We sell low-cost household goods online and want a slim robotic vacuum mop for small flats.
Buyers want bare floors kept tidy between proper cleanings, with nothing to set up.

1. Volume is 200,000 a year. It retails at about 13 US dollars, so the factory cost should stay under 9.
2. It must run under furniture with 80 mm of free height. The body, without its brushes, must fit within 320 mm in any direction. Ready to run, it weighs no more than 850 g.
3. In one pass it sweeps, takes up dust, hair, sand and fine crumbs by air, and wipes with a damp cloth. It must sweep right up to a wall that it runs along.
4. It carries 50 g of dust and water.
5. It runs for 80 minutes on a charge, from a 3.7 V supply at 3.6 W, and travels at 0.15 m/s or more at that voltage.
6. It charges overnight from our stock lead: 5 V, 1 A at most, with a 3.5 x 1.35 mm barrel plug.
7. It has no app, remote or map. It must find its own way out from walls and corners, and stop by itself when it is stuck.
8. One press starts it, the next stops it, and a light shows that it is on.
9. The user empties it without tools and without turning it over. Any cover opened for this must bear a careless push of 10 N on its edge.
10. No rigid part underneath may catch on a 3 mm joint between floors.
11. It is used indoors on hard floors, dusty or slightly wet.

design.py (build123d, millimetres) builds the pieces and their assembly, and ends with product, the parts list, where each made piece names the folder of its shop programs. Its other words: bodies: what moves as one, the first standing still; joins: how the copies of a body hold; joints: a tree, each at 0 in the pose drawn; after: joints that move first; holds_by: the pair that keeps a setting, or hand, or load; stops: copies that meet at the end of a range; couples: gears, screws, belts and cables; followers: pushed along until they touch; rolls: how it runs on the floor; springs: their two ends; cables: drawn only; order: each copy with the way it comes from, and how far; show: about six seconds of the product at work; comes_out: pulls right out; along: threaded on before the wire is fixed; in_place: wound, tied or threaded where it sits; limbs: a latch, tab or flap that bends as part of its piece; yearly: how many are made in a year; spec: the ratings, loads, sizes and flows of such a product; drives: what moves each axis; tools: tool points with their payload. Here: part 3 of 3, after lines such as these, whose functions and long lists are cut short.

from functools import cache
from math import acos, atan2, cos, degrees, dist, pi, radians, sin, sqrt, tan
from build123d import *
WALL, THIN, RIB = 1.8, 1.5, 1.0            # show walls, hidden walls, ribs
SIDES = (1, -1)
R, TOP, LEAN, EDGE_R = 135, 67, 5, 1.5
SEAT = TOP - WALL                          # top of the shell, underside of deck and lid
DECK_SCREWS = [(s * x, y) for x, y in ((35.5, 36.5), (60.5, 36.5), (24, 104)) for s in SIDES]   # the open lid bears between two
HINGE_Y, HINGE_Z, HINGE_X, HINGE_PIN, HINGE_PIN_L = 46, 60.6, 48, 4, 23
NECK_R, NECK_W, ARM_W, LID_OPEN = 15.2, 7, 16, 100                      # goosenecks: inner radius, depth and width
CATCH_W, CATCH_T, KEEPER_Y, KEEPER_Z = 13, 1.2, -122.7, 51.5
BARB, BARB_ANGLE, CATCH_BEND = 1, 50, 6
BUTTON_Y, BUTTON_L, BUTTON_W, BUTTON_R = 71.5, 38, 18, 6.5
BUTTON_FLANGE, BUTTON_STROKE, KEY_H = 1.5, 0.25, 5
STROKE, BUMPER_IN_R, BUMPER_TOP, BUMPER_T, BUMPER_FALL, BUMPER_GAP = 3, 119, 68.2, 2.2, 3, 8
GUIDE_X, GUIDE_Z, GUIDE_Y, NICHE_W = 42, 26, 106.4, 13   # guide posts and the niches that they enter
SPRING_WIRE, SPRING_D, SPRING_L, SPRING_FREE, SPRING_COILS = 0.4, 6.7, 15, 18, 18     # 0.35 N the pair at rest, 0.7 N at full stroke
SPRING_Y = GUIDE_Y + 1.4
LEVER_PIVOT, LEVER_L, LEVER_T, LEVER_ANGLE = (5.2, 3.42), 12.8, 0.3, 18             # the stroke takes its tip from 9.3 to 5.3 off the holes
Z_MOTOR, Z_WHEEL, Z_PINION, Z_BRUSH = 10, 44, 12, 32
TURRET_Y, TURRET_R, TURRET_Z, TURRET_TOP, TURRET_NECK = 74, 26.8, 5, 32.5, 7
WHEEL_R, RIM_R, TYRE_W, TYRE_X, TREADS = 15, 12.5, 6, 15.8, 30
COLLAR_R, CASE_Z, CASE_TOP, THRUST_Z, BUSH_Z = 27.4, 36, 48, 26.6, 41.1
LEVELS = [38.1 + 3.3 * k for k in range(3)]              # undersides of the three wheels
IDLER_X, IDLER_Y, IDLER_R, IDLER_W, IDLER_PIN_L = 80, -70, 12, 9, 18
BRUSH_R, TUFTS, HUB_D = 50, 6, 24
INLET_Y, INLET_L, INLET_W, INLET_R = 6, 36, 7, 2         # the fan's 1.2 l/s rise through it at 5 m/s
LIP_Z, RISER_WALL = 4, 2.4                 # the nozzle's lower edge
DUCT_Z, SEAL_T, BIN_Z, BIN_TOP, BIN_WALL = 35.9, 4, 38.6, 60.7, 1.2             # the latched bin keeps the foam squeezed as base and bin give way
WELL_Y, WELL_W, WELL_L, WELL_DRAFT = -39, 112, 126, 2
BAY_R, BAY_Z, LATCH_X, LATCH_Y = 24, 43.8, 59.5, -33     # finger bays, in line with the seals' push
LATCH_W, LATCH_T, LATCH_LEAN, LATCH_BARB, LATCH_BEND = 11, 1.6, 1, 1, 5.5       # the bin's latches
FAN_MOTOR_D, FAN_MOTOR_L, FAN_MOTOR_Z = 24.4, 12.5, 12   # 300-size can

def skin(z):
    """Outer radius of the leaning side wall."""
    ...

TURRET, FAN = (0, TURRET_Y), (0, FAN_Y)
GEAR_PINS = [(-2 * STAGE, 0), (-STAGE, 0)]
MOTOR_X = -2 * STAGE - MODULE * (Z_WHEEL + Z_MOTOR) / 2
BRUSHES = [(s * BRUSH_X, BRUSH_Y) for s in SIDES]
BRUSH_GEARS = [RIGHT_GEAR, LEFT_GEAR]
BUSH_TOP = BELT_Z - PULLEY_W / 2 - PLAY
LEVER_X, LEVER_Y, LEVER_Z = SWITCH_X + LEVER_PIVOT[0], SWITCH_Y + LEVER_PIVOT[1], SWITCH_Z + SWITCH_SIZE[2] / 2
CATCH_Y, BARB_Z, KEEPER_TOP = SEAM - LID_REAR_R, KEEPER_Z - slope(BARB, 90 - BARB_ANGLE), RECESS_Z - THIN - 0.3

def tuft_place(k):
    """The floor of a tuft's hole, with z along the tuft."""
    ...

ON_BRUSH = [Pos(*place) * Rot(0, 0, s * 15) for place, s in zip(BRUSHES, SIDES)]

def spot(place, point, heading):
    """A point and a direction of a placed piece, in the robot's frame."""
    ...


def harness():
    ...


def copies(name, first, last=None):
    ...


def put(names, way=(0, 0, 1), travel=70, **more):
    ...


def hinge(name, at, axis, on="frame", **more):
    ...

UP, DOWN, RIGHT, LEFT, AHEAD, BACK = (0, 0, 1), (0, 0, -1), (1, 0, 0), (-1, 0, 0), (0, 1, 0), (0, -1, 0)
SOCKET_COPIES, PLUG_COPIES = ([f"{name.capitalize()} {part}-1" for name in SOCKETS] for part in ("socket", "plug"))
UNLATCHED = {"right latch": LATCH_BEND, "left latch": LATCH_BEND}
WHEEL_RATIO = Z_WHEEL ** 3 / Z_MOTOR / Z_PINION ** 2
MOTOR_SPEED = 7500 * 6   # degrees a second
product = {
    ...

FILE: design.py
    "bodies": {
        "frame": ["Base-1"],
        "turret": ["Turret-1", "Turret cover-1", *copies("Screw", 1, 2)],
        "wheels": ["Axle-1", "Mitre gear-2", *copies("Wheel", 1, 2), *copies("Tyre", 1, 2)],
        "drive shaft": ["Drive shaft-1", "Mitre gear-1", "Output gear-1"],
        "second gear": ["Reduction gear-2"],
        "first gear": ["Reduction gear-1"],
        "drive rotor": ["Drive rotor-1", "Motor pinion-1"],
        "right gear": ["Brush gear-1", "Belt pulley-1"],
        "left gear": ["Brush gear-2", "Belt pulley-2"],
        "right brush": ["Brush spindle-1", "Brush hub-1", *copies("Tuft", 1, TUFTS)],
        "left brush": ["Brush spindle-2", "Brush hub-2", *copies("Tuft", TUFTS + 1, 2 * TUFTS)],
        "right idler": ["Idler-1"],
        "left idler": ["Idler-2"],
        "fan": ["Fan rotor-1", "Impeller-1"],
        "bumper": ["Bumper-1", *copies("Flange screw", 1, 2)],
        "lever": ["Bump lever-1"],
        "button": ["Button-1", "Key plunger-1"],
        "lid": ["Lid-1"],
        "bin": ["Bin-1", "Bin cover-1", "Filter frame-1", "Filter-1"],
    },
    "joins": [
        ["Motor pinion-1", "Drive rotor-1", "press"], ["Impeller-1", "Fan rotor-1", "press"],
        ["Motor sleeve-1", "Fan motor-1", "press"], ["Motor sleeve-1", "Base-1", "press"], ["Drive motor-1", "Gear case-1", "press"],
        ["Mitre gear-1", "Drive shaft-1", "press"], ["Output gear-1", "Drive shaft-1", "press"], ["Mitre gear-2", "Axle-1", "press"],
        *[[f"{a}-{k}", b if "-" in b else f"{b}-{k}", how] for k in (1, 2) for a, b, how in (
            ("Wheel", "Axle-1", "press"), ("Tyre", "Wheel", "press"), ("Idler pin", "Base-1", "snap"), ("Gear pin", "Gear case-1", "press"),
            ("Belt pulley", "Brush gear", "press"), ("Brush hub", "Brush spindle", "snap"), ("Hook patch", "Base-1", "glue"), ("Hook patch", "Cloth-1", "linked"))],
        *[[f"Tuft-{k + 1}", f"Brush hub-{k // TUFTS + 1}", "press"] for k in range(2 * TUFTS)],
        ["Cell pad-1", "Cell strap-1", "glue"], ["Fan seal-1", "Scroll cover-1", "glue"], ["Inlet seal-1", "Base-1", "glue"],
        ["Bin cover-1", "Bin-1", "snap"], ["Filter frame-1", "Bin-1", "press"],
        ["Button-1", "Key plunger-1", "rests"],
        *[[name, "Board-1", "solder"] for name in ("Key switch-1", "Lamp-1", *SOCKET_COPIES)],
        *[[a, b, "press"] for a, b in zip(PLUG_COPIES, SOCKET_COPIES)],
    ],
    "joints": [
        # The mitre pair is a differential: the shaft turns the wheels while they can roll, and swings the whole turret round
        # when they are blocked. Both wheels are fast on one axle, so the turret then keeps its new heading on the floor,
        # and the body falls in behind it like a trailer within 0.4 m.
        # The turret bears in the gear case's bush, but its angle is counted from the shaft
        hinge("drive shaft", (*TURRET, BUSH_Z), UP),
        hinge("turret", (*TURRET, THRUST_Z), UP, "drive shaft"),
        hinge("wheels", (*TURRET, WHEEL_R), LEFT, "turret"),
        hinge("second gear", (GEAR_PINS[1][0], TURRET_Y, LEVELS[1]), UP),
        hinge("first gear", (GEAR_PINS[0][0], TURRET_Y, LEVELS[0]), UP),
        hinge("drive rotor", (MOTOR_X, TURRET_Y, CASE_Z), UP),
        *[hinge(f"{side} gear", (*place, LEVELS[2]), UP) for side, place in zip(("right", "left"), BRUSH_GEARS)],
        *[hinge(f"{side} brush", (*place, BUSH_TOP), UP) for side, place in zip(("right", "left"), BRUSHES)],
        *[hinge(f"{side} idler", (s * IDLER_X, IDLER_Y, IDLER_R), LEFT) for side, s in zip(("right", "left"), SIDES)],
        hinge("fan", (*FAN, FAN_MOTOR_Z + FAN_MOTOR_L), UP),
        # The lid's catch keeps it shut and its weight keeps it open; the bin's latches keep it in. A hand only moves them
        hinge("lid", (0, HINGE_Y, HINGE_Z), LEFT, range=[0, LID_OPEN], after={"catch": CATCH_BEND}, holds_by="hand"),
        {"name": "bumper", "type": "slide", "on": "frame", "moves": "bumper", "at": [0, GUIDE_Y, GUIDE_Z], "axis": BACK, "range": [0, STROKE]},
        hinge("lever", (LEVER_X, LEVER_Y, LEVER_Z), UP, range=[0, LEVER_ANGLE]),
        {"name": "button", "type": "slide", "on": "frame", "moves": "button", "at": [0, BUTTON_Y, TOP], "axis": DOWN, "range": [0, BUTTON_STROKE]},
        {"name": "bin", "type": "slide", "on": "frame", "moves": "bin", "at": [0, WELL_Y, BIN_Z], "axis": UP, "range": [0, 40], "comes_out": True, "holds_by": "hand", "after": {"catch": CATCH_BEND, "lid": LID_OPEN, **UNLATCHED}},
    ],

    "limbs": [{"name": "catch", "of": "Lid-1", "box": [[-CATCH_W / 2 - 1, KEEPER_Y - 2, KEEPER_Z - 6], [CATCH_W / 2 + 1, CATCH_Y + CATCH_T + 0.5, SEAT - 0.3]],
               "at": [0, CATCH_Y + CATCH_T / 2, SEAT], "axis": RIGHT, "range": [0, CATCH_BEND]},
              *[{"name": name, "of": "Bin-1", "box": [[s * (LATCH_X + 0.5) - 2.5, LATCH_Y - WELL_Y - LATCH_W / 2 - 0.5, BIN_Z - 0.5],
                                                      [s * (LATCH_X + 0.5) + 2.5, LATCH_Y - WELL_Y + LATCH_W / 2 + 0.5, BIN_TOP - THIN - 0.3]],
                 "at": [s * (LATCH_X - LATCH_T / 2), LATCH_Y, BIN_TOP - THIN], "axis": [0, s, 0], "range": [0, LATCH_BEND]} for name, s in zip(UNLATCHED, SIDES)]],
    "stops": [
        {"joint": "lid", "at": 0, "between": ["Lid-1", "Shell-1"]}, {"joint": "lid", "at": LID_OPEN, "between": ["Lid-1", "Deck-1"]},
        {"joint": "bumper", "at": 0, "between": ["Flange screw-1", "Shell-1"]}, {"joint": "bumper", "at": STROKE, "between": ["Bumper-1", "Shell-1"]},
        {"joint": "button", "at": BUTTON_STROKE, "between": ["Key plunger-1", "Key switch-1"]},
        {"joint": "bin", "at": 0, "between": ["Bin-1", "Shell-1"]},
    ],
    "couples": [
        {"follows": "turret", "drive": "wheels", "ratio": -1, "between": ["Mitre gear-2", "Mitre gear-1"]},
        {"follows": "second gear", "drive": "drive shaft", "ratio": -Z_WHEEL / Z_PINION, "between": ["Reduction gear-2", "Output gear-1"]},
        {"follows": "first gear", "drive": "second gear", "ratio": -Z_WHEEL / Z_PINION, "between": ["Reduction gear-1", "Reduction gear-2"]},
        {"follows": "drive rotor", "drive": "first gear", "ratio": -Z_WHEEL / Z_MOTOR, "between": ["Motor pinion-1", "Reduction gear-1"]},
        {"follows": "left gear", "drive": "drive shaft", "ratio": -Z_WHEEL / Z_BRUSH, "between": ["Brush gear-2", "Output gear-1"]},
        {"follows": "right gear", "drive": "left gear", "ratio": -1, "between": ["Brush gear-1", "Brush gear-2"]},
        *[{"follows": f"{side} brush", "drive": f"{side} gear", "between": [f"Belt pulley-{k}", f"Brush spindle-{k}"], "belt": f"Belt-{k}"} for k, side in ((1, "right"), (2, "left"))],
    ],
    "followers": [{"joint": "lever", "between": ["Bump lever-1", "Bumper-1"], "toward": -1}],
    "springs": [{"copy": f"Spring-{k}", "from": ["frame", [s * GUIDE_X, SPRING_Y, GUIDE_Z]], "to": ["bumper", [s * GUIDE_X, SPRING_Y + SPRING_L, GUIDE_Z]]} for k, s in zip((1, 2), SIDES)],
    "rolls": {"along": AHEAD, "wheels": [["wheels", "Tyre-1"], ["right idler", "Idler-1"], ["left idler", "Idler-2"]], "driven_by": "wheels"},
    # One motor turns wheels and brushes: 0.6 mN m rated, 2.4 at stall, through gearing that passes 70%. It runs at 0.2 m/s against
    # 0.7 N of drag, 0.9 with the damp cloth; the turret swings from 1.5 N on. Wheels and brushes share the drive listed on the shaft
    "drives": [
        {"joint": "drive shaft", "by": ["Drive motor-1", "Drive rotor-1"], "rated": 0.024, "peak": 0.099, "speed": round(MOTOR_SPEED / WHEEL_RATIO), "brake": False},
        {"joint": "fan", "by": ["Fan motor-1", "Fan rotor-1"], "rated": 0.0012, "peak": 0.004, "speed": 60000, "brake": False},
    ],
    "tools": [{"on": "Base-1", "at": [0, INLET_Y, LIP_Z], "payload_kg": 0.05}],
    # Rails: VBAT, 3.0 to 4.2 V from the cell through its own protection board and a 1.5 A resettable fuse; 1.0 A running.
    #        The controller ramps the motors up one after the other, since both at stall would draw 3 A and trip these.
    #        VBUS, 5 V 0.6 A from the jack (red and black pair, J2, 1 A) to the charger only; the motors stay off while it is present.
    # Cell: red, black and white (thermistor) to BT1, 3 A. No plug fits another's socket.
    # Drive motor, 0.35 A, 1.2 A at stall: Q1 and shunt R1, red and black pair from J3, 2 A. Over 0.8 A for 0.5 s stops the robot.
    # Fan motor, 0.6 A, 1.8 A at stall: Q2 and shunt R2, yellow and green pair from J4, 2 A. Over 1.2 A for 0.5 s stops the robot.
    # Bumper switch: controller input, blue and white pair from J5; it closes at about 1 N, so at every bump. The controller counts the bumps:
    # with more than 12 in 20 s (boxed in), none in 2 minutes (hung up) or one of 10 s (wedged) the robot is stuck, and stops.
    "cables": list(harness()),
    "order": [
        put("Base-1"),
        *[{"group": f"idler {k}", "steps": [put(f"Idler-{k}"), put(f"Idler pin-{k}", way, 20)]} for k, way in ((1, LEFT), (2, RIGHT))],
        put("@idler 1", DOWN, 30), put("@idler 2", DOWN, 30),
        put("Scraper-1"), put("Inlet strip-1"), put(copies("Screw", 9, 11)),
        {"group": "axle", "steps": [put("Axle-1"), put("Mitre gear-2", RIGHT), put("Wheel-1", RIGHT), put("Wheel-2", LEFT), put("Tyre-1", RIGHT), put("Tyre-2", LEFT)]},
        {"group": "shaft", "steps": [put("Drive shaft-1"), put("Mitre gear-1")]},
        {"group": "drive", "steps": [
            put("Gear case-1"), put(copies("Gear pin", 1, 2)), put(["Drive motor-1", "Drive rotor-1"], DOWN), put("Motor pinion-1"),
            put("Reduction gear-1"), put("Reduction gear-2"), put("Turret-1", DOWN), put("@shaft", DOWN), put("Output gear-1"),
            put("Brush gear-2"), put("Brush gear-1"), put("Case cover-1"), put(copies("Screw", 3, 5)), put(copies("Belt pulley", 1, 2)),
            put("@axle", DOWN), put("Turret cover-1", DOWN), put(copies("Screw", 1, 2), DOWN)]},
        put("@drive"), put(copies("Screw", 6, 8)),
        put(copies("Brush spindle", 1, 2)), {"put": copies("Belt", 1, 2), "in_place": "wound"},
        {"group": "fan motor", "steps": [put(["Fan motor-1", "Fan rotor-1"]), put("Motor sleeve-1", DOWN), put("Impeller-1")]},
        put("@fan motor"), put("Scroll cover-1"), put(copies("Screw", 12, 15)), put(["Fan seal-1", "Inlet seal-1"]),
        put("Cell-1"), {"group": "strap", "steps": [put("Cell strap-1"), put("Cell pad-1", DOWN)]}, put("@strap"), put(copies("Screw", 16, 17)),
        put(["Bump switch-1", "Bump lever-1"]), put("Switch screw-1"), put("Jack-1"),
        {"group": "board", "steps": [put("Board-1"), put(["Key switch-1", "Key plunger-1"]), put("Lamp-1"), put(SOCKET_COPIES)]},
        put("@board"), put(copies("Screw", 18, 19)), put(PLUG_COPIES, BACK, 12),
        {"group": "bumper", "steps": [put("Bumper-1"), put(copies("Spring", 1, 2), BACK, 30)]},
        {"group": "bin", "steps": [put("Bin-1"), put("Filter-1"), put("Filter frame-1"), put("Bin cover-1")]},
        {"group": "top", "steps": [put("Shell-1"), put("@bumper", AHEAD, 130), put(copies("Flange screw", 1, 2), BACK, 20), put("@bin"),
                                   put("Button-1"), put("Lid-1"), put("Deck-1"), put(copies("Screw", 20, 19 + len(DECK_SCREWS)), DOWN)]},
        put("@top"), put(copies("Body screw", 1, 6), DOWN),
        *[{"group": f"brush {k}", "steps": [put(f"Brush hub-{k}"), *[
            put(f"Tuft-{(k - 1) * TUFTS + n + 1}", spot(place * tuft_place(n), (0, 0, 0), UP)[1], 12) for n in range(TUFTS)]]} for k, place in zip((1, 2), ON_BRUSH)],
        put("@brush 1", DOWN, 20), put("@brush 2", DOWN, 20),
        put(copies("Hook patch", 1, 2), DOWN, 10), put("Cloth-1", DOWN, 10),
    ],
    "show": [
        {"move": {"button": BUTTON_STROKE}, "seconds": 0.2}, {"move": {"button": 0}, "light": True, "seconds": 0.2},
        {"move": {"drive shaft": 1080, "wheels": 1080, "fan": 7200}, "seconds": 1.8, "steady": True},
        {"move": {"bumper": STROKE}, "seconds": 0.2}, {"move": {"drive shaft": 1260, "bumper": 0, "fan": 10800}, "seconds": 0.9},
        {"move": {"drive shaft": 1440, "fan": 14400}, "seconds": 0.6},
        {"move": {"catch": CATCH_BEND}, "light": False, "seconds": 0.1}, {"move": {"lid": LID_OPEN}, "seconds": 0.8}, {"move": UNLATCHED, "seconds": 0.1}, {"move": {"bin": 40}, "seconds": 0.6},
        {"move": {"bin": 0}, "seconds": 0.4}, {"move": dict.fromkeys(UNLATCHED, 0), "seconds": 0.1}, {"move": {"lid": 0}, "seconds": 0.6}, {"move": {"catch": 0}, "seconds": 0.1},
    ],
    "spec": {
        "size": [2 * R, None, 68],
        "volts": 3.7, "watts": 3.6, "run_hours": 1.33,
        "grams": 720,
        "loads": [{"joint": "lid", "newtons": 10}],   # a push on the edge of the open lid
        "flows": [{"of": "air", "in": [0, INLET_Y, LIP_Z + 1], "out": [0, -skin(40) + 0.5, 40], "bore": 3}],
    },
}
